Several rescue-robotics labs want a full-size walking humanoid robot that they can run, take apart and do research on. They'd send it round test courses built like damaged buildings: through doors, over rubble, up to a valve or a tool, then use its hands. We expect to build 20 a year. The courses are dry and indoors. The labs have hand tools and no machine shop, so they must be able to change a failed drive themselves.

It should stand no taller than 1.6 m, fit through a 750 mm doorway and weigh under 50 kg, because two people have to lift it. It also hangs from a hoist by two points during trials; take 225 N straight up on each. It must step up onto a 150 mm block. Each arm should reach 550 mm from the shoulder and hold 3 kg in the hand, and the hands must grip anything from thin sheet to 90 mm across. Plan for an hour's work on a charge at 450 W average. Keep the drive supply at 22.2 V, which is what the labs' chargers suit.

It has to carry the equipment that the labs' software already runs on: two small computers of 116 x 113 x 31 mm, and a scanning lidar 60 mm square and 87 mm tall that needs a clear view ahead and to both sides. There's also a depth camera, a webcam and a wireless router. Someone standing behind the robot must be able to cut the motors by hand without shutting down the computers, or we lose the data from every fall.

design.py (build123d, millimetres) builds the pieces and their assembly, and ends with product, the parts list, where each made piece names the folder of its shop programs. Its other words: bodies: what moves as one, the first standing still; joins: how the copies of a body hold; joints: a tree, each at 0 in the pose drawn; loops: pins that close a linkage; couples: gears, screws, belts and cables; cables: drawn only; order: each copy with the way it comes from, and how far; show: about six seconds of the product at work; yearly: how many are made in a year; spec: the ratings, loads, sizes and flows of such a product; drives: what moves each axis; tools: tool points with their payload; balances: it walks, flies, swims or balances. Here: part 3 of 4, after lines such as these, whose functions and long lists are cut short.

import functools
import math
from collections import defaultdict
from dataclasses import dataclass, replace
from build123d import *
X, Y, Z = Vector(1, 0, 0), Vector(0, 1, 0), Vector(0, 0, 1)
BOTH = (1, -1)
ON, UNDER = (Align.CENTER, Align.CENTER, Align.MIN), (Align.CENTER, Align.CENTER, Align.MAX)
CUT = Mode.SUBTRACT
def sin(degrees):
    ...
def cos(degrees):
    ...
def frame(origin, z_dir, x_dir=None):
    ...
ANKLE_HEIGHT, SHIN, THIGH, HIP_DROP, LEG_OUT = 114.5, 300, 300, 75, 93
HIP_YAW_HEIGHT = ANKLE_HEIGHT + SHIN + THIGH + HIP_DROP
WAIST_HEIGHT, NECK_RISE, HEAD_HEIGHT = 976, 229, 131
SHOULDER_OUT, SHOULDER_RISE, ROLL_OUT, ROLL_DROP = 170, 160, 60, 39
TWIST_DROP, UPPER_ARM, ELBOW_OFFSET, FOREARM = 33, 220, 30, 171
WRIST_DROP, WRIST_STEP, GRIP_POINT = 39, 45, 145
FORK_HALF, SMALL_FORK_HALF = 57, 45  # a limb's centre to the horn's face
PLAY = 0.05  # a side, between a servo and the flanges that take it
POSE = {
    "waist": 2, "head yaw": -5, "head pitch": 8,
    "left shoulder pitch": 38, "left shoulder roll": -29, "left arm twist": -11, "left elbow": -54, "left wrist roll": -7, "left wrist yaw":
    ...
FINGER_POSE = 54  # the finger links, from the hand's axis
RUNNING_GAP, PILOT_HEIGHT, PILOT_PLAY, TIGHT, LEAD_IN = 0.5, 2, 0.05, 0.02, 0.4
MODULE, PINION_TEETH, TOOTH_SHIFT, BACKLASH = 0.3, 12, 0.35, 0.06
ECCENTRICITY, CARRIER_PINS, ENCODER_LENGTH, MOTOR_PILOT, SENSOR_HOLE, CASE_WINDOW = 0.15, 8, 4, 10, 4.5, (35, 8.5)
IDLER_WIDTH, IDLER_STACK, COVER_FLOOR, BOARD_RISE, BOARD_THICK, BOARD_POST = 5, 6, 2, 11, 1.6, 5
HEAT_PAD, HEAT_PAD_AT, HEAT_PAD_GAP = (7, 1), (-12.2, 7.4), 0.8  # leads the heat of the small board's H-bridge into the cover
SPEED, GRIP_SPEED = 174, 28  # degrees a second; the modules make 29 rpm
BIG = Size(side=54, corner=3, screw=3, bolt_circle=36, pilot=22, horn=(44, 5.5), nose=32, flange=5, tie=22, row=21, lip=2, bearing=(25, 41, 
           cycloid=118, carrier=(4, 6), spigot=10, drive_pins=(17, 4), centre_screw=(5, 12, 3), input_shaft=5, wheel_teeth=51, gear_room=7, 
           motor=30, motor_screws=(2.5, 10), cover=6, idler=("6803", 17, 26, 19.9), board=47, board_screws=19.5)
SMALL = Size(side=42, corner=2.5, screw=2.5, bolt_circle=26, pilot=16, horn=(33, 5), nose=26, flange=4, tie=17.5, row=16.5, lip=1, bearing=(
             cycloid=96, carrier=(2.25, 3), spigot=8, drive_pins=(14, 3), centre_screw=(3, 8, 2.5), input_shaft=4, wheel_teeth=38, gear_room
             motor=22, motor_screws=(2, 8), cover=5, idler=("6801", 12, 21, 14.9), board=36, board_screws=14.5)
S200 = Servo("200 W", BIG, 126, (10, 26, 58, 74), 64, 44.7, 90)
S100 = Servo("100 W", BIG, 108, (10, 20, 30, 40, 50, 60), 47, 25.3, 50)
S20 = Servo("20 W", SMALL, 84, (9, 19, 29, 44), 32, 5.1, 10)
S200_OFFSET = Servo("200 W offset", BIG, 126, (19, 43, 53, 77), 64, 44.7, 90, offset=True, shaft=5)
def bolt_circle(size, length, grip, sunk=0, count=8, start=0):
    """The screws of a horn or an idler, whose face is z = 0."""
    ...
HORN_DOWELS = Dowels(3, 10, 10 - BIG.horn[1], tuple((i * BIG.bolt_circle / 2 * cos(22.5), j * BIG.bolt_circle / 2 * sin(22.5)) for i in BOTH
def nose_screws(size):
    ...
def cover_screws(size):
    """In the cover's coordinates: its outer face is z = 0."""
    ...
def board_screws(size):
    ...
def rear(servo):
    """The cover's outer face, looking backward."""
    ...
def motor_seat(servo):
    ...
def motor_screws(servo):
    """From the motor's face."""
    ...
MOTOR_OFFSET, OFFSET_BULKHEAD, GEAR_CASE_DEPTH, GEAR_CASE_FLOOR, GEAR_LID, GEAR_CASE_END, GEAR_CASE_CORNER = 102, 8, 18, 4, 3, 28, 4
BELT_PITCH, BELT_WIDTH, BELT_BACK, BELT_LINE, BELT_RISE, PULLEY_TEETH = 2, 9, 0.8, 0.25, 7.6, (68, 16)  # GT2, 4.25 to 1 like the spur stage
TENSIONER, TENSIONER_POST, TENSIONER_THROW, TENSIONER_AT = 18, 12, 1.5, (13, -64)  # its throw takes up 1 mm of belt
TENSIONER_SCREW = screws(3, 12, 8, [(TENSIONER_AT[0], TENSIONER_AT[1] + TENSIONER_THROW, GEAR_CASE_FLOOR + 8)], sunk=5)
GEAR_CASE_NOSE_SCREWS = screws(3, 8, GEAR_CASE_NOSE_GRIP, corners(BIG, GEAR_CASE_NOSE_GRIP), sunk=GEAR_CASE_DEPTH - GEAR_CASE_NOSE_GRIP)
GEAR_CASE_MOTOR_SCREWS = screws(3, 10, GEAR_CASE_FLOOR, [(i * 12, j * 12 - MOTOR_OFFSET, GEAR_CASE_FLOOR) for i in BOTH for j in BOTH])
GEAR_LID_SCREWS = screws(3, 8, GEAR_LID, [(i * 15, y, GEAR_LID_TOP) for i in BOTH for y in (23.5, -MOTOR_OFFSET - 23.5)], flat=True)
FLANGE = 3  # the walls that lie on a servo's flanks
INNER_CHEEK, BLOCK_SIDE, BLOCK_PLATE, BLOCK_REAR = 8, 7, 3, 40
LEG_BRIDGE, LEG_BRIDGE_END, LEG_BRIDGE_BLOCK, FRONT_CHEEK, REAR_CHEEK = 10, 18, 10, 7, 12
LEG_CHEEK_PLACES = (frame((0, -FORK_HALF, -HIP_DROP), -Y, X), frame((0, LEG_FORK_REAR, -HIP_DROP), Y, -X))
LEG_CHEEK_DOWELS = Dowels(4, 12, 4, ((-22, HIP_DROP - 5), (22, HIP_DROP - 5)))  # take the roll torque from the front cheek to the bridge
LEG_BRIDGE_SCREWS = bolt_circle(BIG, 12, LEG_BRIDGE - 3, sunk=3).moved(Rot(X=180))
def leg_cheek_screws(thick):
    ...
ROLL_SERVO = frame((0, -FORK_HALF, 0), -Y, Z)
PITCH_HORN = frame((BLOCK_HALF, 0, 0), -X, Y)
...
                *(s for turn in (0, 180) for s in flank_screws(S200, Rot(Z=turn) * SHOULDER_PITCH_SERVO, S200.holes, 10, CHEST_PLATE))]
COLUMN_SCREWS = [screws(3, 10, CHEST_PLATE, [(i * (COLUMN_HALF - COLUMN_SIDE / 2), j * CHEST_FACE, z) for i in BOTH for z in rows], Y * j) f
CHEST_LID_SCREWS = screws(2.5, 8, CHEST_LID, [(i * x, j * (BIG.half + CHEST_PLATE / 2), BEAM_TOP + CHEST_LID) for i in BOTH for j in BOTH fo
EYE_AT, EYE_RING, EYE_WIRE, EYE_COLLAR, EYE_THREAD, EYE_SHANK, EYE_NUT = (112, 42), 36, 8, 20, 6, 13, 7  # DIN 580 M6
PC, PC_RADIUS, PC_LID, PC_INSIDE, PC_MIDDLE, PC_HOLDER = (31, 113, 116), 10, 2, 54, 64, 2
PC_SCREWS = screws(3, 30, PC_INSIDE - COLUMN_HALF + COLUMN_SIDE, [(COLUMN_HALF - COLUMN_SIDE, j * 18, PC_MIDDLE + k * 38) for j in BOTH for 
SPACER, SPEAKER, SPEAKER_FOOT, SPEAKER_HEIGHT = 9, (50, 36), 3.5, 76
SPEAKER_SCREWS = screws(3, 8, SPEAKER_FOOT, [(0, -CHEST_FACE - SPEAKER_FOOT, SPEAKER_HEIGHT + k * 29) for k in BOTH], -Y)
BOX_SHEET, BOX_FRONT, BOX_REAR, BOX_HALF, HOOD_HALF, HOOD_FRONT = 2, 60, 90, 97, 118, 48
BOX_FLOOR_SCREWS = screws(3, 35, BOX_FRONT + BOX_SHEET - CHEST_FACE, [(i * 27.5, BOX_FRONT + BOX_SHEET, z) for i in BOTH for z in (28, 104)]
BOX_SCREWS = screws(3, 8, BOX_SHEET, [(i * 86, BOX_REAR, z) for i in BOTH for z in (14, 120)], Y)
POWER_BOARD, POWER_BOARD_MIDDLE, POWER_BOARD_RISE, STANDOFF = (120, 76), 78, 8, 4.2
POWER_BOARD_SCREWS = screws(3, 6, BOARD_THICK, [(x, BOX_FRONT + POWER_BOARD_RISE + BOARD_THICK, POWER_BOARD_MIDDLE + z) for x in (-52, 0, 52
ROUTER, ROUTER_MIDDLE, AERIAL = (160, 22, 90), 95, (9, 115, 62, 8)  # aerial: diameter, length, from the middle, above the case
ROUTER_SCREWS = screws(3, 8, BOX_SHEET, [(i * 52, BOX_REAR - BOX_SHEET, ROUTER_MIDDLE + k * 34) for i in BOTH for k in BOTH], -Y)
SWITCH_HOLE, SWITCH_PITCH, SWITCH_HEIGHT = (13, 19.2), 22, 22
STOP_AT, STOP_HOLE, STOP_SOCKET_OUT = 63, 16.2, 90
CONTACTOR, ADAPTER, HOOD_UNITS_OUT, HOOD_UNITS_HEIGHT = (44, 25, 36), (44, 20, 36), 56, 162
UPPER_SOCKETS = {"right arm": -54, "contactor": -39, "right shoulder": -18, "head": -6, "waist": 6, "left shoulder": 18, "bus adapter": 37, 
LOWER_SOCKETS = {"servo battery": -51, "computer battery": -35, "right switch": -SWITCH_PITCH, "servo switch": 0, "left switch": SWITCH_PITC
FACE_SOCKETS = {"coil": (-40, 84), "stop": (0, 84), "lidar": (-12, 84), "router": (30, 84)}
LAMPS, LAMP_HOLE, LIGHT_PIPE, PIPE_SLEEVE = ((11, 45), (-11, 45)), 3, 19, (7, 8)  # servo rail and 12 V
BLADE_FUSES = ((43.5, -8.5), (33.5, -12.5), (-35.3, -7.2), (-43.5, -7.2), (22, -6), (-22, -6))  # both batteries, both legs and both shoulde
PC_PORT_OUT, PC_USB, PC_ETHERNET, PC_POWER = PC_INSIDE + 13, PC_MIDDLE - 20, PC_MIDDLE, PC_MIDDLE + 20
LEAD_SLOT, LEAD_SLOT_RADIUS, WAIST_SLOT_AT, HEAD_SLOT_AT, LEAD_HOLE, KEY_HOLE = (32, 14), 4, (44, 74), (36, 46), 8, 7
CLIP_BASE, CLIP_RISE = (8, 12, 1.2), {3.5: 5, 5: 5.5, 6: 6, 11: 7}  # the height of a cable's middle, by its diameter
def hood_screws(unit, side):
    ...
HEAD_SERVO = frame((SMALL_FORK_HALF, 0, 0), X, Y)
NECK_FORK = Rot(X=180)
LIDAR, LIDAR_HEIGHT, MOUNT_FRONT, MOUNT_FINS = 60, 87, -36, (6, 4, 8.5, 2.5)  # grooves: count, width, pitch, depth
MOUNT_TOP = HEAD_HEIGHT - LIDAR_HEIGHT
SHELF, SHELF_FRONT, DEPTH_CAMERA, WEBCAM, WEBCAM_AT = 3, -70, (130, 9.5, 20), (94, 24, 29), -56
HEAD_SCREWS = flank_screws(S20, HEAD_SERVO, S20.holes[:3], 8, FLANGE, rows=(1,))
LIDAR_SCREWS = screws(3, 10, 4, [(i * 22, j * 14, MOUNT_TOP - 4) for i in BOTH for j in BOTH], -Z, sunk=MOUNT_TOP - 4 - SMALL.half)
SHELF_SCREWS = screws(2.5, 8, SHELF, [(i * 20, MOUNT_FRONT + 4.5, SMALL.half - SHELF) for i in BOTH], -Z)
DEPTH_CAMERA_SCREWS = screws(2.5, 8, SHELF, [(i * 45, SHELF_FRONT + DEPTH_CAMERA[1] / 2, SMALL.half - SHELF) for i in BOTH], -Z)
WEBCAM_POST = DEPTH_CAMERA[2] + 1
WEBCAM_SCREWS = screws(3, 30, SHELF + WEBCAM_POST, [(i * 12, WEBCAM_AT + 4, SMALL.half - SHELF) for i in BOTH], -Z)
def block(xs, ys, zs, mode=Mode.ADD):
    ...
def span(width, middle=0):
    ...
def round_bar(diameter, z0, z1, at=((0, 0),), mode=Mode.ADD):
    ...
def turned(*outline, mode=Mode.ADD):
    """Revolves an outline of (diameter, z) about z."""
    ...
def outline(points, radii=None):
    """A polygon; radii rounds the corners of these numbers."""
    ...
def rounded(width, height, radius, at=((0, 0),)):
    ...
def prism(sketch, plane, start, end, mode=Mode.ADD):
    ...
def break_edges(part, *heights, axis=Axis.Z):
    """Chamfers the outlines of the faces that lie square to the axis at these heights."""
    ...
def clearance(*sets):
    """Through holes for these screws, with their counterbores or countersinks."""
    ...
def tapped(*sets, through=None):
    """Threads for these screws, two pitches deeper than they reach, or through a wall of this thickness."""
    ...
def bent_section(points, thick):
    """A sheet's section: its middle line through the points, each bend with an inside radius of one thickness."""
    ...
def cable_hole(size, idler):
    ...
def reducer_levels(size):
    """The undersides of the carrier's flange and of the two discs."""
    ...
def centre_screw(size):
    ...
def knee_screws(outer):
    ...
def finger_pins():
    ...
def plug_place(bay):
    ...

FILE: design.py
def make_stop_button():
    """For a 16 mm panel hole; the panel's face is z = 0."""
    with BuildPart() as button:
        turned((0, -30), (15, -30), (15, -12), (16, -12), (16, 0), (22, 0), (22, 7), (16, 7), (16, 13), (32, 15), (32, 19), (24, 22), (0, 23))
    return button.part


def make_stop_socket():
    """Takes the cord of the second stop button; the panel's face is z = 0."""
    with BuildPart() as socket:
        turned((0, -24), (12, -24), (12, -12), (16, -12), (16, 0), (20, 0), (20, 3), (15, 3), (15, 10), (0, 10))
    return socket.part


def make_speaker():
    (d, length), foot = SPEAKER, SPEAKER_FOOT
    with BuildPart() as speaker:
        extrude(rounded(14, 68, 5), foot)
        turned((0, foot), (d, foot), (d, foot + 14), (d - 3, foot + 15), (d - 3, foot + length - 2), (d - 6, foot + length), (d - 10, foot + length), (d - 11, foot + length - 1), (0, foot + length - 1))
        clearance(SPEAKER_SCREWS.moved(speaker_place().inverse()))
    return speaker.part


def speaker_place():
    return frame((0, -CHEST_FACE, SPEAKER_HEIGHT), -Y, X)


def make_box_floor():
    """The front wall of the box on the back; it carries the power board."""
    half = [(BOX_HALF - BOX_SHEET - 0.5, BOX_SHEET + 0.5), (BOX_HALF - BOX_SHEET - 0.5, BEAM_FOOT), (36, BEAM_FOOT), (36, 155)]
    with BuildPart() as floor:
        prism(outline([*half, *[(-x, z) for x, z in half[::-1]]], {k: 3 for k in range(8)}), Plane.XZ, -BOX_FRONT - BOX_SHEET, -BOX_FRONT)
        prism(rounded(52, 16, 5, [(0, 130)]), Plane.XZ, -BOX_FRONT - BOX_SHEET, -BOX_FRONT, CUT)  # cable ways
        prism(rounded(12, 54, 4, [(i * PC_PORT_OUT, PC_MIDDLE) for i in BOTH]), Plane.XZ, -BOX_FRONT - BOX_SHEET, -BOX_FRONT, CUT)
        with Locations(*[frame((p.X, BOX_FRONT, p.Z), Y) for p in BOX_SCREWS.points + POWER_BOARD_SCREWS.points]):
            Hole(STANDOFF / 2)
        with Locations(*[frame((p.X, BOX_FRONT, p.Z), Y) for p in COLUMN_SCREWS[1].points]):
            Hole(KEY_HOLE / 2)  # a key reaches the screws that let a computer out
        clearance(BOX_FLOOR_SCREWS)
    return floor.part


def box_walls():
    """Half width, front, foot and top of the lower and the upper pair of side walls."""
    return (BOX_HALF, BOX_FRONT, 2 * BOX_SHEET + 2, BEAM_FOOT - 2), (HOOD_HALF, HOOD_FRONT, BEAM_FOOT + 3, BEAM_TOP)


def switch_places():
    return [frame((k * SWITCH_PITCH, BOX_REAR, SWITCH_HEIGHT), Y, Z) for k in (-1, 0, 1)]


def make_back_box():
    t, y, flat = BOX_SHEET, BOX_REAR - BOX_SHEET / 2, BOX_HALF - 3 * BOX_SHEET
    with BuildPart() as box:
        for half, front, foot, top in box_walls():
            prism(bent_section([(t / 2 - half, front), (t / 2 - half, y), (half - t / 2, y), (half - t / 2, front)], t), Plane.XY, foot, top)
        block(span(2 * flat), (BOX_REAR - t, BOX_REAR), (2 * t, BEAM_TOP))
        prism(bent_section([(BOX_FRONT, t / 2), (y, t / 2), (y, 10)], t), Plane.YZ, *span(2 * flat))
        with Locations(*switch_places()):
            Box(*SWITCH_HOLE[::-1], t, align=UNDER, mode=CUT)
        prism(rounded(*LEAD_SLOT, LEAD_SLOT_RADIUS, [(i * WAIST_SLOT_AT[0], WAIST_SLOT_AT[1]) for i in BOTH]), Plane.XY, 0, t, CUT)  # cable ways
        with Locations(*[frame((x, BOX_REAR, z), Y) for x, z in (FACE_SOCKETS["router"], (PC_PORT_OUT, PC_ETHERNET), (-PC_PORT_OUT, PC_ETHERNET))]):
            Cylinder(LEAD_HOLE / 2, t, align=UNDER, mode=CUT)
        with Locations(*[frame((x, BOX_REAR, z), Y) for x, z in LAMPS]):
            Cylinder(LAMP_HOLE / 2, t, align=UNDER, mode=CUT)
        clearance(BOX_SCREWS, ROUTER_SCREWS, hood_screws(CONTACTOR, -1), hood_screws(ADAPTER, 1))
    return box.part


def make_slot_grommet(sizes, radius, depth):
    """Lines a cable slot, whose mouth is z = 0"""
    slot = lambda grow: rounded(*(size + 2 * grow for size in sizes), radius + grow)
    with BuildPart() as grommet:
        prism(slot(-0.15), Plane.XY, -depth, 0)
        prism(slot(1.5), Plane.XY, 0, 1)
        prism(slot(-0.85), Plane.XY, -depth, 1, CUT)
    return grommet.part


def make_cable_clip(d):
    """A bonded mount with its tie, round a cable along x"""
    (length, width, thick), rise = CLIP_BASE, CLIP_RISE[d]
    with BuildPart() as clip:
        extrude(rounded(length, width, 1.5), thick)
        block(span(4), span(3.5), (0, rise))
        with Locations(frame((0, 0, rise), X)):
            Cylinder(d / 2 + 1, 4)
            Cylinder(d / 2 + 0.1, length, mode=CUT)
    return clip.part


def make_standoff(length):
    with BuildPart() as standoff:
        turned((3, 0), (STANDOFF, 0), (STANDOFF, length), (3, length))
    return standoff.part


def power_board_place():
    return frame((0, BOX_FRONT + POWER_BOARD_RISE, POWER_BOARD_MIDDLE), Y, -X)


def socket_holes():
    """The larger holes of the power board, by diameter: pegs and pins of Molex Micro-Fit and Mini-Fit, XT60, XT30 and the blade fuses."""
    large = [(-sockets[f"{side} {end}"], way) for sockets, end, way in ((LOWER_SOCKETS, "leg", -1), (UPPER_SOCKETS, "shoulder", 1)) for side in ("left", "right")]
    chains = [-x for name, x in UPPER_SOCKETS.items() if name not in ("contactor", "bus adapter", "left shoulder", "right shoulder")]
    return {3: [(x, 32.9) for x in chains] + [(x + i * 4.2, way * 30.9) for x, way in large for i in BOTH] + [(i * 54.9, PC_POWER - POWER_BOARD_MIDDLE) for i in BOTH],
            2.7: [(i * 3.6 - x, y) for x, y in ((LOWER_SOCKETS["servo battery"], -21.1), (UPPER_SOCKETS["contactor"], 21.1)) for i in BOTH],
            1.9: [(i * 2.5 - LOWER_SOCKETS["computer battery"], -24.4) for i in BOTH],
            1.8: [(x + k * 4.2, way * y) for x, way in large for k in (-1, 0, 1) for y in (18.1, 23.6)] + [(x + i * 1.7, y + j * 5) for x, y in BLADE_FUSES for i in BOTH for j in BOTH]}


def make_power_board():
    with BuildPart() as board:
        extrude(rounded(*POWER_BOARD, 3), BOARD_THICK)
        round_bar(3.2, 0, BOARD_THICK, [tuple(p) for p in POWER_BOARD_SCREWS.moved(power_board_place().inverse()).points], CUT)
        for d, places in socket_holes().items():
            round_bar(d, 0, BOARD_THICK, places, CUT)
    return board.part


def make_hood_unit(unit, side):
    """The contactor or the bus adapter, on the back box's wall."""
    with BuildPart() as case:
        prism(rounded(unit[0], unit[2], 3, [(side * HOOD_UNITS_OUT, HOOD_UNITS_HEIGHT)]), Plane.XZ, BOX_SHEET - BOX_REAR, BOX_SHEET - BOX_REAR + unit[1])
        tapped(hood_screws(unit, side))
    return case.part


def make_router():
    """Its aerials are folded down."""
    (width, thick, height), (d, length, out, rise) = ROUTER, AERIAL
    top = ROUTER_MIDDLE + height / 2
    with BuildPart() as router:
        prism(rounded(width, height, 5, [(0, ROUTER_MIDDLE)]), Plane.XZ, -BOX_REAR - thick, -BOX_REAR)
        break_edges(router, BOX_REAR + thick, axis=Axis.Y)
        for i in BOTH:
            x, y = i * out, BOX_REAR + thick / 2 + i * (d + 1.5) / 2
            block(span(d + 1, x), span(d + 1, y), (top, top + rise + d / 2 + 0.5))
            with Locations(frame((x, y, top + rise), X * -i)):
                Cylinder(d / 2, length, align=ON)
        tapped(ROUTER_SCREWS)
    return router.part


def make_light_pipe():
    with BuildPart() as pipe:
        turned((0, -LIGHT_PIPE), (LAMP_HOLE - 0.2, -LIGHT_PIPE), (LAMP_HOLE - 0.2, 0), (4, 0), (3.5, 0.6), (0, 0.6))
    return pipe.part


def make_pipe_sleeve():
    """Stands on the inside of the wall and holds the light pipe"""
    d, length = PIPE_SLEEVE
    with BuildPart() as sleeve:
        round_bar(d, -length, 0)
        Hole((LAMP_HOLE - 0.1) / 2)
    return sleeve.part


def make_rocker_switch():
    with BuildPart() as switch:
        block(span(7.8), span(4.8), (-17, -11))
        block(span(19), span(12.7), (-11, 0))
        block(span(21), span(15), (0, 2))
        prism(outline([(-8.3, 2), (8.3, 2), (8.3, 5), (-8.3, 3)]), Plane.XZ, *span(10))
    return switch.part


# ================================================================ Head
def make_head_mount():
    """The lidar's finned heat sink, with lugs on the pitch servo."""
    count, width, pitch, depth = MOUNT_FINS
    with BuildPart() as mount:
        prism(rounded(LIDAR, LIDAR / 2 + 1 - MOUNT_FRONT, 2, [(0, (LIDAR / 2 + 1 + MOUNT_FRONT) / 2)]), Plane.XY, SMALL.half, MOUNT_TOP)
        for j in BOTH:
            block(span(LUG_LENGTH), (j * (SMALL.half + PLAY), j * (SMALL.half + FLANGE)), (SMALL.half - LUG_HEIGHT, SMALL.half))
        with BuildSketch(Plane.XY.offset(MOUNT_TOP)):
            with GridLocations(LIDAR, pitch, 2, count):
                SlotOverall(2 * depth + width, width + 0.5)
            RectangleRounded(30, 50, 5.5)
        extrude(amount=SMALL.half + 4 - MOUNT_TOP, mode=CUT)
        clearance(*HEAD_SCREWS, LIDAR_SCREWS)
        tapped(SHELF_SCREWS)
    return mount.part


def make_camera_shelf():
    half = [(DEPTH_CAMERA[0] / 2, SHELF_FRONT), (DEPTH_CAMERA[0] / 2, SHELF_FRONT + 13), (LIDAR / 2 - 2, SHELF_FRONT + 22), (LIDAR / 2 - 2, MOUNT_FRONT + 8.5)]
    with BuildPart() as shelf:
        prism(outline([*half, *[(-x, y) for x, y in half[::-1]]], {k: 2 for k in range(8)}), Plane.XY, SMALL.half - SHELF, SMALL.half)
        clearance(SHELF_SCREWS, DEPTH_CAMERA_SCREWS, WEBCAM_SCREWS)
    return shelf.part


def make_lidar():
    foot, half = MOUNT_TOP, LIDAR / 2
    with BuildPart() as lidar:
        prism(rounded(LIDAR, LIDAR, 4), Plane.XY, foot, foot + 20)
        loft([Plane.XY.offset(foot + 20) * rounded(LIDAR, LIDAR, 4), Plane.XY.offset(foot + 46) * rounded(LIDAR - 6, LIDAR - 6, 6)])
        turned((0, foot + 46), (50, foot + 46), (44, foot + 74), (0, foot + 74))
        block(span(22), (half - 14, half - 5), (foot + 46, foot + 74))
        tapped(LIDAR_SCREWS)
    return lidar.part


def make_lidar_cap():
    with BuildPart() as cap:
        prism(rounded(52, 52, 14), Plane.XY, MOUNT_TOP + 74, HEAD_HEIGHT)
        fillet(cap.edges().group_by(Axis.Z)[-1], 3)
    return cap.part


def make_depth_camera():
    width, thick, height = DEPTH_CAMERA
    with BuildPart() as camera:
        prism(rounded(width, height, 2, [(0, SMALL.half + height / 2)]), Plane.XZ, -SHELF_FRONT - thick, -SHELF_FRONT)
        with Locations(*[frame((x, SHELF_FRONT, SMALL.half + height / 2), -Y) for x in (-52, -35, -18, 18)]):
            Cylinder(4, 1, align=UNDER, mode=CUT)
        tapped(DEPTH_CAMERA_SCREWS)
    return camera.part


def make_webcam():
    (width, thick, height), foot = WEBCAM, SMALL.half + WEBCAM_POST
    front = WEBCAM_AT - thick / 2
    with BuildPart() as webcam:
        prism(rounded(width, thick, 9, [(0, WEBCAM_AT)]), Plane.XY, foot, foot + height)
        prism(rounded(56, height - 5, 6, [(0, foot + height / 2)]), Plane.XZ, -front, 1 - front)
        with Locations(frame((0, front - 1, foot + height / 2), -Y)):
            Cone(5, 8, 3, align=UNDER, mode=CUT)
        tapped(WEBCAM_SCREWS)
    return webcam.part


# ================================================================ Where the pieces go, and in which order
PLACES, BODIES = defaultdict(list), defaultdict(list)
JOINS, JOINTS, COUPLES, DRIVES, LOOPS, CABLES, ORDER, TOOLS, SCREW_KINDS, BUSH_KINDS = [], [], [], [], [], [], [], [], {}, {}


@dataclass(frozen=True)
class Link:
    """Coordinates on a body. On the right side (-1) they are those of the left, mirrored in x."""
    body: str
    at: Location
    side: int = 1

    def point(self, p):
        p = Vector(p)
        return (self.at * Pos(self.side * p.X, p.Y, p.Z)).position

    def way(self, v):
        return self.point(v) - self.at.position

    def place(self, at=Location(), even="x"):
        """Where a piece stands; even names the axis that it is symmetric in, so that both sides can share it."""
        plane = Plane(at)
        x, z = (self.way(v) * (self.side if even == name else 1) for name, v in (("x", plane.x_dir), ("z", plane.z_dir)))
        return frame(self.point(plane.origin), z, x)

    def sub(self, at):
        return Link(self.body, self.place(at), self.side)

    def unit(self, at=Location()):
        """The coordinates of a unit that is the same on both sides."""
        return Link(self.body, self.place(at))


def copy_of(piece, link, at=Location(), even="x"):
    PLACES[piece].append(link.place(at, even))
    BODIES[link.body].append(name := f"{piece}-{len(PLACES[piece])}")
    return name


class Group:
    """What is put together aside, step by step."""

    def __init__(self, name):
        self.name, self.steps = name, []

    def step(self, names, way, travel, **more):
        self.steps.append({"put": names, "from": list(way), "travel": travel, **more} if self.steps else {"put": names})

    def put(self, piece, link, at=Location(), way=Z, travel=40, even="x"):
        self.step([name := copy_of(piece, link, at, even)], link.way(way), travel)
        return name

    def screw(self, link, *sets):
        for s in sets:
            SCREW_KINDS[s.piece] = s
            self.step([copy_of(s.piece, link, seat) for seat in s.seats], link.way(s.way), s.length + s.sunk + 1)

    def dowel(self, link, host, *sets):
        for s in sets:
            self.step(names := [copy_of(f"Dowel {s.d}x{s.length}", link, seat * Pos(Z=s.proud - s.length)) for seat in s.seats], link.sub(s.at).way(Z), s.length + 1)
            JOINS.extend([name, host, "press"] for name in names)

    def bush(self, link, host, hole, foot, mouth):
        """Lines the cable hole along z between these heights."""
        BUSH_KINDS[piece := f"Cable bush {hole}x{mouth - foot:g}"] = hole, mouth - foot
        JOINS.append([self.put(piece, link, Pos(Z=mouth), travel=mouth - foot + 1), host, "glue"])

    def add(self, group, link, way=Z, travel=100):
        ORDER.append({"group": group.name, "steps": group.steps})
        self.step(["@" + group.name], link.way(way), travel)


def hinge(name, on, moves, point, axis, span_of=None):
    JOINTS.append({"name": name, "type": "hinge", "on": on, "moves": moves, "at": list(point), "axis": list(axis), **({"range": span_of} if span_of else {})})


def axis_of(name, parent, body, at, axis, limits):
    """A driven axis and the link that it moves; limits count from upright standing."""
    link = parent.sub(Location(at, axis, POSE.get(name, 0)) if POSE.get(name) else Pos(at))
    hinge(name, parent.body, body, link.at.position, link.way(axis) * link.side, [limit - POSE.get(name, 0) for limit in limits])
    return replace(link, body=body)


def size_name(size):
    return f"{size.side} mm"


def gear_head(servo, joint, case, horn):
    """Nose, output bearing, horn and reducer. Gives the group, the input's coordinates and the eccentric."""
    size, n = servo.size, size_name(servo.size)
    shaft, group = replace(case, body=f"{joint} input"), Group(f"{joint} gear head")
    nose = group.put("Offset reducer nose" if servo.offset else f"Reducer nose {n}", case)
    rings = [copy_of(f"Output bearing {ring} ring {n}", link, Pos(Z=size.bearing_foot)) for ring, link in (("outer", case), ("inner", horn))]
    group.step(rings, case.way(-Z), size.nose)
    if servo in (S200, S200_OFFSET):  # the dowels are pressed in while the horn's back lies on the anvil
        pinned = Group(f"{joint} horn")
        pinned.dowel(horn, flange := pinned.put(f"Horn {n}", horn), HORN_DOWELS)
        group.add(pinned, horn, travel=15)
    else:
        flange = group.put(f"Horn {n}", horn, travel=15)
    fixed, carrier, eccentric = copy_of(f"Pin ring {n}", case), copy_of(f"Carrier {n}", horn), copy_of("Offset eccentric" if servo.offset else f"Eccentric {n}", shaft)
    discs = [copy_of(f"Cycloid disc {n}", horn, Pos(i * ECCENTRICITY, 0, z)) for i, z in zip(BOTH, reducer_levels(size)[1:])]
    group.step([fixed, carrier, eccentric, *discs], case.way(-Z), size.nose)
    group.screw(horn, centre_screw(size))
    JOINS.extend([[rings[0], nose, "press"], [rings[1], flange, "press"]])
    driven = next(j for j in JOINTS if j["name"] == joint)
    hinge(shaft.body, case.body, shaft.body, case.at.position, driven["axis"])
    COUPLES.append({"follows": shaft.body, "drive": joint, "ratio": size.cycloid * (-1 if driven["on"] == case.body else 1), "between": [eccentric, carrier], "unit": True})
    return group, shaft, eccentric

def motor_in_case(servo, joint, case):
    """Case and motor. Gives the group, the rotor's coordinates and the rotor."""
    n, seat = size_name(servo.size), case.sub(motor_seat(servo))
    turning, group = replace(seat, body=f"{joint} rotor"), Group(f"{joint} servo")
    group.put(f"Servo case {servo.name}", case)
    stator, rotor = copy_of(f"Motor stator {servo.name}", seat), copy_of(f"Motor rotor {servo.name}", turning, Rot(Z=90))
    group.step([stator, rotor], case.way(-Z), servo.length)
    group.screw(seat, motor_screws(servo))
    hinge(turning.body, case.body, turning.body, seat.at.position, next(j for j in JOINTS if j["name"] == joint)["axis"])
    DRIVES.append({"joint": joint, "by": [stator, rotor], "rated": servo.rated, "peak": servo.peak, "speed": SPEED, "brake": False})
    return group, turning, rotor


def close_servo(group, servo, joint, case, idler):
    back, lid, n = case.sub(rear(servo)), Group(f"{joint} cover"), size_name(servo.size)
    cover = lid.put(f"{'Idler' if idler else 'Rear'} cover {n}", back)
    foot = -RUNNING_GAP if idler and servo.size is BIG else -COVER_FLOOR  # the larger board's socket stands in the rest of the hole
    lid.bush(back, cover, cable_hole(servo.size, idler), foot, (RUNNING_GAP + IDLER_WIDTH) * idler)
    if servo.size is SMALL:
        JOINS.append([lid.put("Heat pad", back, Pos(*HEAT_PAD_AT, BOARD_THICK + HEAT_PAD_GAP - BOARD_RISE), -Z, 10), cover, "glue"])
    lid.put(f"Driver board {n}", back, Pos(Z=-BOARD_RISE), -Z, 10)
    lid.screw(back, board_screws(servo.size))
    group.add(lid, back, Z, 15)
    group.screw(back, cover_screws(servo.size))
    PORTS[joint], MODULES[joint] = back, (servo, case)
    return cover


PORTS, MODULES = {}, {}  # each servo's rear cover, where its cables enter; its kind and its case


def servo_module(servo, joint, case_link, case_at, horn_link, horn_at, idler=False):
    """An in-line module: motor, spur stage, cycloidal stage. Gives the group and its rear cover."""
    size, case = servo.size, case_link.unit(case_at)
    head, shaft, eccentric = gear_head(servo, joint, case, horn_link.unit(horn_at))
    wheel = head.put(f"Spur wheel {size_name(size)}", shaft, Pos(Z=1.5 - size.nose - size.gear_room) * Rot(Z=size.wheel_phase), -Z, 10)
    group, turning, rotor = motor_in_case(servo, joint, case)
    group.add(head, case, Z, 12)
    group.screw(case, nose_screws(size))
    JOINS.append([wheel, eccentric, "glue"])
    COUPLES.append({"follows": turning.body, "drive": shaft.body, "ratio": -size.wheel_teeth / PINION_TEETH, "between": [rotor, wheel]})
    return group, close_servo(group, servo, joint, case, idler)


def put_idler(group, size, link, at, boss):
    """The idler ring with its bearing, on the boss of the other link; at is the cheek's inner face."""
    n, seat = size.idler[0], at * Pos(Z=RUNNING_GAP - IDLER_STACK)
    boss_link, boss_name = boss
    idler = Group(f"idler on {boss_name}")
    ring_name = idler.put(f"Idler ring {size_name(size)}", link, at)
    rings = [copy_of(f"Bearing {n} outer ring", link, seat), copy_of(f"Bearing {n} inner ring", replace(link, body=boss_link.body), seat)]
    idler.step(rings, link.sub(at).way(-Z), 10)
    group.add(idler, link.sub(at), Z, 10)
    JOINS.extend([[rings[0], ring_name, "press"], [rings[1], boss_name, "press"]])


def put_idler_stub(group, link, at, block_link, side):
    """The stub with its bearing, in this side of the hip or ankle block; at is the cheek's inner face."""
    n, seat, idler = PITCH_BEARING[0], at * Pos(Z=-STUB_LENGTH), Group(f"idler in {side}")
    stub = idler.put("Idler stub", link, at)
    idler.bush(link.sub(at), stub, cable_hole(BIG, True), -STUB_LENGTH, 0)
    rings = [copy_of(f"Bearing {n} inner ring", link, seat), copy_of(f"Bearing {n} outer ring", replace(link, body=block_link.body), seat)]
    idler.step(rings, link.sub(at).way(-Z), 10)
    group.add(idler, link.sub(at), Z, 15)
    JOINS.extend([[rings[0], stub, "press"], [rings[1], side, "press"]])


def put_cheek(group, piece, link, at, *sets, lined=None):
    """lined: the hole and the thickness of a cheek that cables pass."""
    cheek = link.sub(at)
    name = group.put(piece, cheek, travel=15)
    group.screw(cheek, *sets)
    if lined:
        group.bush(cheek, name, lined[0], 0, lined[1])
    return name


def pitch_and_roll(name, limb, end, block_link, fork):
    """Hip or ankle: the block round the roll servo, on the horn of the offset pitch drive that lies in the limb."""
    joint, roll = f"{name} pitch", f"{name} roll"
    gears, motor_end = end.unit(GEAR_CASE_PLACE), end.unit(OFFSET_MOTOR_PLACE)
    group, shaft, eccentric = gear_head(S200_OFFSET, joint, gears.sub(Pos(Z=-BIG.nose) * Rot(X=180)), block_link.unit(PITCH_HORN))
    group.put("Block horn side", block_link, PITCH_HORN * Rot(X=180), -X, 15)
    group.screw(block_link.sub(PITCH_HORN), BLOCK_HORN_SCREWS)
    module, cover = servo_module(S200, roll, block_link, ROLL_SERVO, fork, LEG_CHEEK_PLACES[0], idler=True)
    group.add(module, block_link, -X, 60)
    for k in (0, 1):
        group.put("Block plate", block_link, Rot(Y=180 * k), Z * BOTH[k], 10)
        group.screw(block_link, BLOCK_SERVO_SCREWS[k])
    side = group.put("Block idler side", block_link, PITCH_IDLER, -X, 15)
    group.screw(block_link, *BLOCK_EDGE_SCREWS)
    put_idler_stub(group, end, INNER_CHEEK_PLACE, block_link, side)
    put_idler(group, BIG, fork, LEG_CHEEK_PLACES[1], (block_link, cover))

    drive, turning, rotor = motor_in_case(S200_OFFSET, joint, motor_end)
    close_servo(drive, S200_OFFSET, joint, motor_end, False)
    drive.put("Gear case", gears)
    drive.screw(gears, GEAR_CASE_MOTOR_SCREWS)
    drive.add(group, gears, -Z, 140)
    drive.screw(gears, GEAR_CASE_NOSE_SCREWS)
    large = drive.put("Large pulley", replace(gears, body=shaft.body), Rot(Z=-BIG.wheel_phase), travel=25)
    belt, idle = drive.put("Belt", gears, travel=20), replace(gears.sub(Pos(*TENSIONER_AT, BELT_RISE - 0.2)), body=f"{joint} tensioner")
    small = drive.put("Small pulley", replace(gears, body=turning.body), Pos(Y=-MOTOR_OFFSET) * Rot(Z=90), travel=25)
    JOINS.extend([[large, eccentric, "glue"], [small, rotor, "glue"]])
    drive.step([copy_of("Tensioner post", gears), roller := copy_of("Tensioner roller", idle)], gears.way(Z), 20)
    drive.screw(gears, TENSIONER_SCREW)
    drive.put("Gear lid", gears, travel=10)
    drive.screw(gears, GEAR_LID_SCREWS)
    hinge(idle.body, gears.body, idle.body, idle.at.position, next(j for j in JOINTS if j["name"] == joint)["axis"])
    COUPLES.extend([{"follows": turning.body, "drive": shaft.body, "between": [small, large], "belt": belt},
                    {"follows": idle.body, "drive": shaft.body, "between": [roller, large], "belt": belt, "crossed": True}])

    limb.add(drive, end, Z, 70)
    limb.screw(end, *OFFSET_FLANK_SCREWS, *GEAR_CASE_FLANK_SCREWS)
    # The stub already runs in its bearing: the cheek finds its place from it, in the play of its screws, and is tightened last
    cheek = put_cheek(limb, "Inner cheek", end, INNER_CHEEK_PLACE, bolt_circle(BIG, 10, 5, INNER_CHEEK - 5), lined=(BIG.pilot, INNER_CHEEK))
    limb.bush(end.sub(INNER_CHEEK_PLACE * Pos(Y=-MOTOR_OFFSET)), cheek, BIG.pilot, INNER_CHEEK - 3, INNER_CHEEK)
    limb.screw(end, *INNER_CHEEK_FLANK_SCREWS)


def shin_in_pelvis(side, i):
    """The shin's coordinates at the ankle."""
    yaw, roll, pitch, knee = (POSE[f"{side} {joint}"] for joint in ("hip yaw", "hip roll", "hip pitch", "knee"))
    return Pos(i * LEG_OUT, 0, HIP_YAW_HEIGHT - HIP_DROP) * Rot(Z=i * yaw) * Rot(Y=i * roll) * Rot(X=pitch) * Pos(Z=-THIGH) * Rot(X=knee) * Pos(Z=-SHIN)


def stand():
    """Where the pelvis is with both soles flat on the floor; it faces -x. Sets the ankles."""
    left, right = shin_in_pelvis("left", 1), shin_in_pelvis("right", -1)
    stance = left.position - right.position
    lean = Location((0, 0, 0), Z.cross(stance), math.degrees(math.asin(stance.Z / stance.length)))
    for side, i, shin in (("left", 1, left), ("right", -1, right)):
        up = (Rot(*(lean * shin).orientation).inverse() * Pos(Z)).position
        POSE[f"{side} ankle pitch"], POSE[f"{side} ankle roll"] = math.degrees(math.atan2(-up.Y, up.Z)), i * math.degrees(math.asin(up.X))
    return Pos(Z=ANKLE_HEIGHT - (lean * left).position.Z) * Rot(Z=-90) * lean


LINKS = {}


def chain(side, parent, *axes):
    links = []
    for joint, body, at, axis, limits in axes:
        parent = LINKS[f"{side} {body}".strip()] = axis_of(f"{side} {joint}".strip(), parent, f"{side} {body}".strip(), at, axis, limits)
        links.append(parent)
    return links


def put_leg_bridge(group, fork):
    bridge = group.put("Leg bridge", fork, way=-Z, travel=10)
    group.screw(fork, LEG_BRIDGE_SCREWS)
    group.dowel(fork, bridge, LEG_CHEEK_DOWELS.moved(LEG_CHEEK_PLACES[0]))


def build_leg(robot, side, hip_fork, hip_block, thigh_link, shin_link, ankle_block, foot_link):
    thigh, shin, ankle_fork = thigh_link.sub(THIGH_PLACE), shin_link.sub(SHIN_PLACE), foot_link.sub(Pos(Z=-HIP_DROP) * Rot(Y=180))
    upper, lower, foot = Group(f"{side} leg"), Group(f"{side} shin"), Group(f"{side} foot")
    upper.put("Thigh", thigh)
    pitch_and_roll(f"{side} hip", upper, thigh, hip_block, hip_fork)
    module, cover = servo_module(S200, f"{side} knee", thigh, KNEE_IN_THIGH * KNEE_SERVO, shin, KNEE_HORN_PLACE, idler=True)
    upper.add(module, thigh.sub(KNEE_IN_THIGH), -Z, 60)
    upper.screw(thigh, *KNEE_FLANK_SCREWS)
    put_idler(upper, BIG, shin, KNEE_IDLER_PLACE, (thigh, cover))

    floor = foot_link.sub(Pos(Z=-ANKLE_HEIGHT))
    plate = foot.put("Foot", floor, even="y")
    foot.put("Force sensor", floor, even="y")
    foot.screw(floor, FOOT_SCREWS)
    JOINS.append([foot.put("Sole", floor, way=-Z, travel=10, even="y"), plate, "glue"])
    put_leg_bridge(foot, ankle_fork)
    put_cheek(foot, "Front leg cheek", ankle_fork, LEG_CHEEK_PLACES[0], leg_cheek_screws(FRONT_CHEEK)[1])

    lower.put("Shin", shin)
    pitch_and_roll(f"{side} ankle", lower, shin.sub(UPWARD), ankle_block, ankle_fork)
    lower.add(foot, ankle_fork, -Y, 160)
    lower.screw(ankle_fork.sub(LEG_CHEEK_PLACES[0]), leg_cheek_screws(FRONT_CHEEK)[0])
    put_cheek(lower, "Rear leg cheek", ankle_fork, LEG_CHEEK_PLACES[1], *leg_cheek_screws(REAR_CHEEK), lined=(BIG.pilot, REAR_CHEEK))
    lower.put(f"{side.capitalize()} outer knee cheek", shin, way=X, travel=20)
    lower.screw(shin, *KNEE_TONGUE_SCREWS[:2])
    upper.add(lower, shin, X, 150)
    upper.screw(shin, knee_screws(True))
    cheek = upper.put(f"{side.capitalize()} inner knee cheek", shin, way=-X, travel=20)
    upper.bush(shin.sub(KNEE_IDLER_PLACE), cheek, BIG.pilot, 0, INNER_CHEEK)
    upper.screw(shin, *KNEE_TONGUE_SCREWS[2:], knee_screws(False))

    put_leg_bridge(robot, hip_fork)
    put_cheek(robot, "Rear leg cheek", hip_fork, LEG_CHEEK_PLACES[1], leg_cheek_screws(REAR_CHEEK)[1], lined=(BIG.pilot, REAR_CHEEK))
    robot.add(upper, hip_fork, -Y, 160)
    put_cheek(robot, "Front leg cheek", hip_fork, LEG_CHEEK_PLACES[0], *leg_cheek_screws(FRONT_CHEEK))
    robot.screw(hip_fork.sub(LEG_CHEEK_PLACES[1]), leg_cheek_screws(REAR_CHEEK)[0])


def finger_points(angle):
    """The pins of the finger on +y: link pivot and knuckle, guide pivot and knuckle, crank pivot and end."""
    a, g, step = Vector(0, *LINK_PIVOT), Vector(0, *CRANK_PIVOT), Vector(0, *GUIDE_STEP)
    b = a + Vector(0, sin(angle), -cos(angle)) * FINGER_LINK
    reach = b + step - g
    turn = math.degrees(math.acos((CRANK ** 2 + reach.length ** 2 - COUPLER ** 2) / (2 * CRANK * reach.length)))
    return a, b, a + step, b + step, g, g + reach.normalized().rotate(Axis.X, turn) * CRANK


def crank_angle(angle):
    *_, g, e = finger_points(angle)
    return math.degrees(math.atan2(e.Z - g.Z, e.Y - g.Y))


def meshing(angle, teeth, way):
    """Where a pinion's first tooth stands, if its wheel's stands at this angle and the pinion lies this way from it."""
    return way + 180 + (180 - (angle - way) * teeth) / PINION_TEETH


def put_grip_bushes(group, hand, host, foot, way):
    group.step(bushes := [copy_of("Gripper bush", hand, frame((foot, *at), X)) for at in CRANK_AXES], hand.way(way), 5)
    JOINS.extend([bush, host, "press"] for bush in bushes)


def build_gripper(side, hand):
    """Two parallelogram fingers, each pushed by a geared crank. 
    Teeth and the idle crank's bore go in with lithium grease; the hexagons take the torque, and retaining compound takes up their play."""
    group, drive, unit = Group(f"{side} gripper"), Group(f"{side} gripper drive"), Group(f"{side} gripper motor")
    palm = group.put("Palm half", hand)
    pins = [copy_of("Dowel 3x24", hand, frame((-TIP_WIDTH / 2, *p), X)) for p in finger_pins()]
    group.step(pins, hand.way(X), 30)
    JOINS.extend([pin, palm, "press"] for pin in pins)
    put_grip_bushes(group, hand, palm, GEAR_FLOOR - GRIP_BUSH[2], X)
    cranks, linkages, grip = {}, {}, f"{side} grip"
    for k, finger in ((-1, f"{side} front"), (1, f"{side} rear")):
        a, b, c, d, g, e = (Vector(0, k * p.Y, p.Z) for p in finger_points(FINGER_POSE))
        on = {part: replace(hand, body=f"{finger} {part}") for part in ("finger link", "guide", "tip", "crank", "coupler")}
        for part, parent, at in (("finger link", hand, a), ("guide", hand, c), ("tip", on["finger link"], b), ("crank", hand, g), ("coupler", on["crank"], e)):
            driven = part == "crank" and k > 0
            hinge(grip if driven else on[part].body, parent.body, on[part].body, hand.point(at), hand.way(X), [crank_angle(v) - crank_angle(FINGER_POSE) for v in FINGER_RANGE] if driven else None)
        LOOPS.extend({"between": [on[part].body, on["tip"].body], "at": list(hand.point(d)), "axis": list(hand.way(X))} for part in ("guide", "coupler"))
        linkage, tip_at = Group(f"{finger} finger"), frame(b, X * k, Y * k)
        under, over = (frame(e + X * i * (LINK_THICK / 2 + SIDE_PLAY), X * i, d - e) for i in (-1, 1))
        couplers = [linkage.put("Finger coupler", on["coupler"], under)]
        pin = linkage.put("Dowel 3x14", on["coupler"], frame(e - X * 7, X), X, 20)
        cranks[k] = linkage.put("Driven finger crank" if k > 0 else "Finger crank", on["crank"], frame(g, X, e - g), X, 20)
        couplers.append(linkage.put("Finger coupler", on["coupler"], over, X, 10))
        JOINS.extend([pin, coupler, "press"] for coupler in couplers)
        linkage.put("Finger guide", on["guide"], frame(c, X, d - c), (d - c).cross(X) * k, 25)
        tip = linkage.put("Fingertip", on["tip"], tip_at, -Z, 25)
        JOINS.append([linkage.put("Dowel 3x24", on["tip"], frame(d - X * TIP_WIDTH / 2, X), X, 30), tip, "press"])
        linkage.put("Finger link", on["finger link"], frame(a, X, b - a), a - b, 15)
        JOINS.append([linkage.put("Dowel 3x24", on["tip"], frame(b - X * TIP_WIDTH / 2, X), X, 30), tip, "press"])
        JOINS.append([linkage.put("Finger pad", on["tip"], tip_at * frame((TIP_FACE, PAD_LENGTH / 2 - TIP_LENGTH, 0), -X, Z), -Y * k, 5), tip, "glue"])
        linkages[k] = linkage
    sector = linkages[1].put("Gripper sector", on["crank"], frame(g, X, e - g), -X, 25)
    group.add(linkages[1], hand, X, 30)
    shaft, rotor = (replace(hand, body=f"{grip} {part}") for part in ("pinion", "rotor"))
    shaft_angle = meshing(crank_angle(FINGER_POSE), SECTOR_TEETH, 180)
    rotor_angle = meshing(shaft_angle, WHEEL_TEETH, GRIP_MOTOR_WAY)
    shaft_at, rotor_at = (frame((0, *at), X, (0, cos(angle), sin(angle))) for at, angle in ((CRANK_AXES[0], shaft_angle), (GRIP_MOTOR_AXIS, rotor_angle)))
    for link, at in ((shaft, shaft_at), (rotor, rotor_at)):
        hinge(link.body, hand.body, link.body, hand.point(at.position), hand.way(X))
    pinion = group.put("Gripper pinion", shaft, shaft_at, X, 30)
    group.add(linkages[-1], hand, X, 25)
    wheel = group.put("Gripper wheel", shaft, shaft_at, X, 15)
    JOINS.extend([[cranks[1], sector, "glue"], [wheel, pinion, "glue"]])
    put_grip_bushes(unit, hand, unit.put("Gripper motor plate", hand), GRIP_PLATE_FACE, -X)
    motor, output = copy_of("Gripper motor", hand), copy_of("Gripper motor output", rotor, rotor_at)
    unit.step([motor, output], hand.way(X), 15)
    unit.screw(hand, GRIP_MOTOR_SCREWS)
    drive.put("Motor palm half", hand)
    drive.add(unit, hand, -X, 30)
    drive.screw(hand, GRIP_PLATE_SCREWS)
    group.add(drive, hand, X, 35)
    group.screw(hand, PALM_SCREWS)
    COUPLES.append({"follows": f"{side} front crank", "drive": grip, "ratio": -1, "between": [cranks[-1], cranks[1]]})
    COUPLES.append({"follows": shaft.body, "drive": grip, "ratio": -SECTOR_TEETH / PINION_TEETH, "between": [pinion, sector]})
    COUPLES.append({"follows": rotor.body, "drive": shaft.body, "ratio": -WHEEL_TEETH / PINION_TEETH, "between": [output, wheel]})
    DRIVES.append({"joint": grip, "by": [motor, output], "rated": 12.5, "peak": 20, "speed": GRIP_SPEED, "brake": False})  # 106 and 170 N at the pads, half open
    TOOLS.append({"on": palm, "at": list(hand.point((0, 0, -GRIP_POINT))), "payload_kg": 3})
    return group


def close_small_fork(group, fork, inner, way, travel):
    """The idler cheek, then what swings in the fork, then the driven cheek."""
    driven, idle = SMALL_CHEEK_PLACES
    put_cheek(group, "Small cheek", fork, idle, SMALL_CHEEK_SCREWS[1], lined=(SMALL.pilot, SMALL_CHEEK))
    group.add(inner, fork, way, travel)
    put_cheek(group, "Small cheek", fork, driven, *SMALL_CHEEK_SCREWS)
    group.screw(fork.sub(idle), SMALL_CHEEK_SCREWS[0])


def put_small_bridge(group, fork):
    group.put("Small bridge", fork, way=-Z, travel=10)
    group.screw(fork, SMALL_BRIDGE_SCREWS)


def put_arm_cheek(group, piece, link, at, outward, *sets):
    """Both faces of these cheeks are alike, so that one piece serves all four places."""
    name = group.put(piece, link, at * Pos(Z=ARM_CHEEK * (link.side < 0)), outward, 15, even="z")
    group.screw(link, *sets)
    return name


def build_arm(robot, side, fork, block_link, upper, forearm, wrist_fork, wrist, hand):
    hand_fork, gripper = hand.sub(HAND_FORK), build_gripper(side, hand.unit())
    gripper.put("Small bridge", hand_fork, way=-Z, travel=10)
    gripper.screw(hand, PALM_NECK_SCREWS)
    pair = Group(f"{side} wrist")
    pair.put("Wrist cross", wrist)
    for joint, at, link, way, sets in (("yaw", WRIST_YAW_SERVO, wrist_fork, Z, WRIST_CROSS_SCREWS[:2]), ("pitch", WRIST_PITCH_SERVO, hand_fork, -Z, WRIST_CROSS_SCREWS[2:])):
        module, cover = servo_module(S20, f"{side} wrist {joint}", wrist, at, link, SMALL_CHEEK_PLACES[0], idler=True)
        pair.add(module, wrist, way, 20)
        pair.screw(wrist, *sets)
        put_idler(pair, SMALL, link, SMALL_CHEEK_PLACES[1], (wrist, cover))
    close_small_fork(gripper, hand_fork, pair, X, 110)

    elbow_horn, elbow_idler = (frame((i * FORK_HALF, -ELBOW_OFFSET, -UPPER_ARM), X * i, Y) for i in BOTH)
    lower = Group(f"{side} forearm")
    lower.put("Forearm", forearm)
    lower.add(servo_module(S20, f"{side} wrist roll", forearm, WRIST_ROLL_SERVO, wrist_fork, Rot(X=180))[0], forearm, -Z, 70)
    lower.screw(forearm, *FOREARM_SCREWS)
    module, cover = servo_module(S100, f"{side} elbow", forearm, ELBOW_SERVO, upper, elbow_horn, idler=True)
    lower.add(module, forearm.sub(Rot(X=ELBOW_TURN)), Z, 20)
    lower.screw(forearm, *ELBOW_FLANK_SCREWS)
    put_idler(lower, BIG, upper, elbow_idler, (forearm, cover))
    put_small_bridge(lower, wrist_fork)
    close_small_fork(lower, wrist_fork, gripper, X, 110)

    roll_horn, roll_idler = (frame((ROLL_OUT, j * FORK_HALF, -ROLL_DROP), Y * j, X) for j in (-1, 1))
    arm = Group(f"{side} arm")
    arm.put("Arm tube", upper)
    for k in (0, 1):
        arm.put("Arm packing", upper, Rot(Z=180 * k), Z, 130)
        arm.screw(upper, ARM_PACKING_SCREWS[k])
    arm.add(servo_module(S100, f"{side} arm twist", upper, TWIST_SERVO, block_link, Pos(Z=-TWIST_DROP))[0], upper, Z, 110)
    arm.screw(upper, *ARM_SERVO_SCREWS)
    bridge = arm.put("Elbow bridge", upper, way=-Z, travel=25)
    arm.screw(upper, *ARM_SPIGOT_SCREWS)
    arm.dowel(upper, bridge, *ELBOW_DOWELS)
    arm.put("Shoulder bracket", block_link, travel=10)
    arm.screw(block_link, BRACKET_HORN_SCREWS)
    module, cover = servo_module(S100, f"{side} shoulder roll", block_link, SHOULDER_SERVO, fork, roll_horn, idler=True)
    arm.add(module, block_link, Z, 20)
    arm.screw(block_link, *BRACKET_FLANK_SCREWS)
    put_idler(arm, BIG, fork, roll_idler, (block_link, cover))
    cheek = put_arm_cheek(arm, "Elbow cheek", upper, ELBOW_CHEEK_PLACES[1], -X, ELBOW_EDGE_SCREWS[1])
    arm.bush(upper.sub(elbow_idler), cheek, BIG.pilot, 0, ARM_CHEEK)
    JOINS.append([arm.put("Elbow grommet", upper, frame((-FORK_HALF - ARM_CHEEK, *ELBOW_WINDOW_AT), -X, Y), -X, ARM_CHEEK + 1), cheek, "glue"])
    arm.add(lower, upper, X, 130)
    put_arm_cheek(arm, "Elbow cheek", upper, ELBOW_CHEEK_PLACES[0], X, ELBOW_EDGE_SCREWS[0], *[ARM_CHEEK_SCREWS.moved(at) for at in (elbow_horn, elbow_idler)])

    bridge = robot.put("Shoulder bridge", fork, way=X, travel=10, even="y")
    robot.screw(fork, SHOULDER_BRIDGE_SCREWS)
    robot.dowel(fork, bridge, *SHOULDER_DOWELS)
    cheek = put_arm_cheek(robot, "Shoulder cheek", fork, SHOULDER_CHEEK_PLACES[1], Y, SHOULDER_EDGE_SCREWS[1])
    robot.bush(fork.sub(roll_idler), cheek, BIG.pilot, 0, ARM_CHEEK)
    robot.add(arm, fork, -Y, 130)
    put_arm_cheek(robot, "Shoulder cheek", fork, SHOULDER_CHEEK_PLACES[0], -Y, SHOULDER_EDGE_SCREWS[0], *[ARM_CHEEK_SCREWS.moved(at) for at in (roll_horn, roll_idler)])


def build_head(robot, neck, head):
    fork, group = neck.sub(NECK_FORK), Group("head")
    group.put("Head mount", head)
    group.step([copy_of("Lidar", head), copy_of("Lidar cap", head)], head.way(Z), 10)
    group.screw(head, LIDAR_SCREWS)
    module, cover = servo_module(S20, "head pitch", head, HEAD_SERVO, fork, SMALL_CHEEK_PLACES[0], idler=True)
    group.add(module, head, -Z, 20)
    group.screw(head, *HEAD_SCREWS)
    put_idler(group, SMALL, fork, SMALL_CHEEK_PLACES[1], (head, cover))
    group.put("Camera shelf", head, way=-Y, travel=15)
    group.screw(head, SHELF_SCREWS)
    group.put("Depth camera", head, travel=10)
    group.screw(head, DEPTH_CAMERA_SCREWS)
    group.step([copy_of("Webcam post", head, Pos(p.X, p.Y, SMALL.half)) for p in WEBCAM_SCREWS.points], head.way(Z), 25)
    group.put("Webcam", head, travel=10)
    group.screw(head, WEBCAM_SCREWS)
    put_small_bridge(robot, fork)
    close_small_fork(robot, fork, group, X, 110)

def build_pelvis(robot, pelvis, chest, hip_forks):
    for k, group in enumerate((robot, Group("rear pelvis plate"))):
        face = pelvis.sub(Rot(Z=180 * k))
        plate = group.put("Pelvis plate", face)
        JOINS.extend([group.put(f"{name} battery collar", face, way=-Y, travel=10), plate, "glue"] for name in ("Servo", "Computer"))
        group.step([copy_of("Handle", face, Pos(X=i * HANDLE_OUT)) for i in BOTH], face.way(-Y), 10)
        group.screw(face, HANDLE_SCREWS[0])
    for (side, fork), i in zip(hip_forks.items(), BOTH):
        robot.add(servo_module(S100, f"{side} hip yaw", replace(pelvis, side=i), HIP_YAW_SERVO, fork, Rot(X=180))[0], pelvis, Y, 20)
    robot.screw(pelvis, PELVIS_SERVO_SCREWS[0], PELVIS_INNER_SCREWS[0])
    robot.add(group, pelvis, Y, 20)
    robot.screw(pelvis, PELVIS_SERVO_SCREWS[1], PELVIS_INNER_SCREWS[1])
    robot.put("Pelvis deck", pelvis, travel=25)
    robot.screw(pelvis, DECK_SCREWS)
    waist = Group("waist")
    waist.dowel(pelvis, waist.put("Waist pedestal", pelvis), WAIST_STOPS)
    waist.add(servo_module(S100, "waist", chest, WAIST_SERVO, pelvis, WAIST_HORN)[0], pelvis, Z, 10)
    waist.screw(pelvis, WAIST_SCREWS)
    robot.add(waist, pelvis, Z, 10)
    robot.screw(pelvis, PEDESTAL_SCREWS)
    robot.put("Pelvis floor", pelvis, way=-Z, travel=15)
    robot.screw(pelvis, *PELVIS_FLOOR_SCREWS)
    robot.put("Inertial unit", pelvis, way=-Z, travel=10)
    robot.screw(pelvis, IMU_SCREWS)


def put_batteries(robot, pelvis):
    for name, bay, sets in (("Servo", SERVO_BAY, SERVO_COVER_SCREWS), ("Computer", COMPUTER_BAY, COMPUTER_COVER_SCREWS)):
        for k, end in enumerate(("front", "rear")):
            if end == "rear":
                pack = robot.put(f"{name} battery", pelvis, way=Y, travel=150)
            face, lid = pelvis.sub(Rot(Z=180 * k)), Group(f"{name.lower()} battery {end} lid")
            cover = lid.put(f"{name} battery {end} cover", face)
            JOINS.append([lid.put("Battery pad", face, frame((0, COVER_SHEET - bay[3 + k], (bay[1] + bay[2]) / 2), Y, X), Y, 95), cover, "glue"])
            robot.add(lid, face, -Y, 100)
            robot.screw(pelvis, sets[k])
        robot.steps.append({"put": [plug := copy_of("Battery plug", pelvis, plug_place(bay))], "path": [list(pelvis.way(move)) for move in (Z * (PLUG_DEPTH + COLLAR + 1), Y * 100)]})
        JOINS.append([plug, pack, "press"])  # its sprung contacts hold it


def build_chest(robot, chest, shoulder_forks, neck):
    front, back = ([s for s in CHEST_SCREWS if s.way.Y * j > 0] for j in (-1, 1))
    robot.put("Front chest plate", chest, way=-Y, travel=15)
    robot.screw(chest, front[0])
    robot.add(servo_module(S20, "head yaw", chest, NECK_SERVO, neck, Location())[0], chest, Y, 20)
    robot.screw(chest, front[1])
    for (side, fork), i, row in zip(shoulder_forks.items(), BOTH, front[2:]):
        half, computer = replace(chest, side=i), Group(f"{side} computer")
        robot.add(servo_module(S200, f"{side} shoulder pitch", half, SHOULDER_PITCH_SERVO, fork, frame((0, 0, 0), X, Y))[0], chest, Y, 20)
        robot.screw(chest, row)
        pc = chest.sub(Rot(Z=90 - 90 * i))
        computer.step([copy_of("Computer", pc), copy_of("Computer lid", pc)], X, 0)
        computer.put("Computer holder", pc, way=-X, travel=10)
        computer.step([copy_of("Computer spacer", pc, frame((COLUMN_HALF, p.Y, p.Z), X)) for p in PC_SCREWS.points], pc.way(-X), 10)
        computer.put("Stop column side" if i > 0 else "Column side", pc, way=-X, travel=10)
        computer.screw(pc, PC_SCREWS)
        robot.add(computer, half, X, 100)
    robot.screw(chest, COLUMN_SCREWS[0])
    robot.put("Rear chest plate", chest, Rot(Z=180), Y, 35)
    robot.screw(chest, *back, COLUMN_SCREWS[1])
    robot.put("Speaker", chest, speaker_place(), -Y, 10)
    robot.screw(chest, SPEAKER_SCREWS)

    floor, box, lid = Group("box floor"), Group("back box"), Group("chest lid")
    plate = floor.put("Box floor", chest)
    posts = [copy_of(piece, chest, frame((p.X, BOX_FRONT, p.Z), Y)) for piece, s in (("Standoff M3x8", POWER_BOARD_SCREWS), ("Standoff M3x28", BOX_SCREWS)) for p in s.points]
    floor.step(posts, chest.way(-Y), 30)
    JOINS.extend([post, plate, "press"] for post in posts)
    robot.step([copy_of("Box spacer", chest, frame((p.X, CHEST_FACE, p.Z), Y)) for p in BOX_FLOOR_SCREWS.points], chest.way(Y), 10)
    robot.add(floor, chest, Y, 10)
    robot.screw(chest, BOX_FLOOR_SCREWS)
    robot.put("Power board", chest, power_board_place(), Y, 25)
    robot.screw(chest, POWER_BOARD_SCREWS)
    shell = box.put("Back box", chest)
    for piece, unit, i in (("Contactor", CONTACTOR, -1), ("Bus adapter", ADAPTER, 1)):
        box.put(piece, chest, way=-Y, travel=20)
        box.screw(chest, hood_screws(unit, i))
    box.put("Router", chest, way=Y, travel=10)
    box.screw(chest, ROUTER_SCREWS)
    box.step(switches := [copy_of("Rocker switch", chest, at) for at in switch_places()], chest.way(Y), 20)
    JOINS.extend([switch, shell, "snap"] for switch in switches)
    for x, z in LAMPS:
        sleeve = box.put("Light pipe sleeve", chest, frame((x, BOX_REAR - BOX_SHEET, z), Y), -Y, 10)
        JOINS.extend([[sleeve, shell, "glue"], [box.put("Light pipe", chest, frame((x, BOX_REAR, z), Y), Y, 22), sleeve, "glue"]])
    JOINS.extend([box.put("Slot grommet", chest, frame((i * WAIST_SLOT_AT[0], WAIST_SLOT_AT[1], 0), -Z, X), -Z, 5), shell, "glue"] for i in BOTH)
    robot.add(box, chest, Y, 45)
    robot.screw(chest, BOX_SCREWS)
    plate = lid.put("Chest lid", chest)
    JOINS.extend([lid.put("Slot grommet", chest, Pos(i * HEAD_SLOT_AT[0], HEAD_SLOT_AT[1], BEAM_TOP + CHEST_LID), travel=5), plate, "glue"] for i in BOTH)
    for top, nut, places in (("Eye bolt", "Lock nut M6", [(i * EYE_AT[0], EYE_AT[1]) for i in BOTH]), ("Stop button", "Stop button nut", [(0, STOP_AT)]),
                             ("Stop socket", "Stop button nut", [(STOP_SOCKET_OUT, STOP_AT)])):
        lid.step([copy_of(top, chest, Pos(*p, BEAM_TOP + CHEST_LID)) for p in places], chest.way(Z), 35)
        lid.step([copy_of(nut, chest, frame((*p, BEAM_TOP), -Z, Y)) for p in places], chest.way(-Z), 30)
    robot.add(lid, chest, Z, 75)
    robot.screw(chest, CHEST_LID_SCREWS)


def build_robot():
    robot = Group("robot")
    pelvis = LINKS["pelvis"] = Link("pelvis", stand())
    BODIES["pelvis"] = []
    chest, neck, head = chain("", pelvis, ("waist", "chest", (0, 0, WAIST_HEIGHT), Z, (-105, 105)), ("head yaw", "neck", (0, 0, NECK_RISE), Z, (-90, 90)),
                              ("head pitch", "head", (0, 0, WRIST_DROP), X, (-70, 70)))
    arms, legs = {}, {}
    for side, i in zip(("left", "right"), BOTH):
        arms[side] = chain(side, replace(chest, side=i),
                           ("shoulder pitch", "shoulder fork", (SHOULDER_OUT, 0, SHOULDER_RISE), X, (-160, 160)),
                           ("shoulder roll", "shoulder block", (ROLL_OUT, 0, -ROLL_DROP), Y, (-180, 0)),
                           ("arm twist", "upper arm", (0, 0, 0), Z, (-160, 160)),
                           ("elbow", "forearm", (0, -ELBOW_OFFSET, -UPPER_ARM), X, (-170, 0)),
                           ("wrist roll", "wrist fork", (0, ELBOW_OFFSET, -FOREARM), Z, (-160, 160)),
                           ("wrist yaw", "wrist block", (0, 0, -WRIST_DROP), X, (-80, 80)),
                           ("wrist pitch", "hand", (0, 0, -WRIST_STEP), Y, (-80, 80)))
        legs[side] = chain(side, replace(pelvis, side=i),
                           ("hip yaw", "hip fork", (LEG_OUT, 0, HIP_YAW_HEIGHT), Z, (-80, 80)),
                           ("hip roll", "hip block", (0, 0, -HIP_DROP), Y, (-54, 54)),
                           ("hip pitch", "thigh", (0, 0, 0), X, (-72, 72)),
                           ("knee", "shin", (0, 0, -THIGH), X, (-18, 126)),
                           ("ankle pitch", "ankle block", (0, 0, -SHIN), X, (-80, 80)),
                           ("ankle roll", "foot", (0, 0, 0), Y, (-80, 80)))
    build_pelvis(robot, pelvis, chest, {side: links[0] for side, links in legs.items()})
    for side, links in legs.items():
        build_leg(robot, side, *links)
    build_chest(robot, chest, {side: links[0] for side, links in arms.items()}, neck)
    for side, links in arms.items():
        build_arm(robot, side, *links)
    build_head(robot, neck, head)
    put_batteries(robot, pelvis)
    ORDER.extend(robot.steps)


build_robot()


# ================================================================ Cables
# Sleeves on legs and waist, shoulder loops and the chest's front leads lie in the open
# Every lead ends in a keyed plug, in which a chain's next lead is spliced; only the batteries' plugs are drawn
BEND, LEG_LEAD, ARM_LEAD, SMALL_LEAD, WRIST_LEAD, SIGNAL_LEAD, SERVO_PACK_LEAD, LEG_SLEEVE, WAIST_SLEEVE = 3.3, 6, 5, 4, 3.5, 3, 8, 11, 16  # bend radius in diameters; diameters
MOTOR_LEAD, RIBBON = 2, 0.8  # the motor's encoder is wired in the motor's lead
LEG_RUN, WAIST_LOOP, WAIST_LOOP_DROP = -73, 80, -21
SOCKET_Y, UPPER_SOCKET_Z, LOWER_SOCKET_Z, PC_PORT_Y = BOX_FRONT + POWER_BOARD_RISE + 6, 107, 46, PC[1] / 2 - 9


def on(link, *points):
    """Corners of a cable."""
    return [(link.body, link.point(p), None) for p in points]


def passes(link, point, way):
    """A point of a cable that hangs free, and its direction there."""
    return [(link.body, link.point(point), link.way(way).normalized())]


def clipped(d, link, host, face, normal, way):
    """Bonds a clip to this point of the link's host piece, and leads the cable through it."""
    face, way = Vector(face), Vector(way).normalized()
    clip, middle = copy_of(f"Cable clip {d:g} mm", link, frame(face, normal, way), even="y"), face + normal * CLIP_RISE[d]
    JOINS.append([clip, next(name for name in BODIES[link.body] if host in name), "glue"])
    ORDER.append({"put": [clip], "from": list(link.way(normal)), "travel": 3})
    return passes(link, middle - way * 4, way) + passes(link, middle + way * 4, way)


def spare_turn(d, link, start, way, aside, rise):
    """One flat turn of spare length, which the joint draws on at the ends of its range."""
    radius = (BEND + 0.3) * d
    return [point for a in range(0, 361, 45)
            for point in passes(link, Vector(start) + (way * sin(a) + aside * (1 - cos(a))) * radius + rise * d * a / 360, way * cos(a) + aside * sin(a))]


def out_of(joint, link, out, aside=(0, 0, 0)):
    """From a servo's socket to a corner on this link, so far out from the servo's cover."""
    cover = PORTS[joint]
    return [(body, cover.point((0, 0, z)) + link.way(aside), None) for body, z in ((cover.body, 2 - BOARD_RISE), (link.body, out))]


def into(*port):
    return out_of(*port)[::-1]
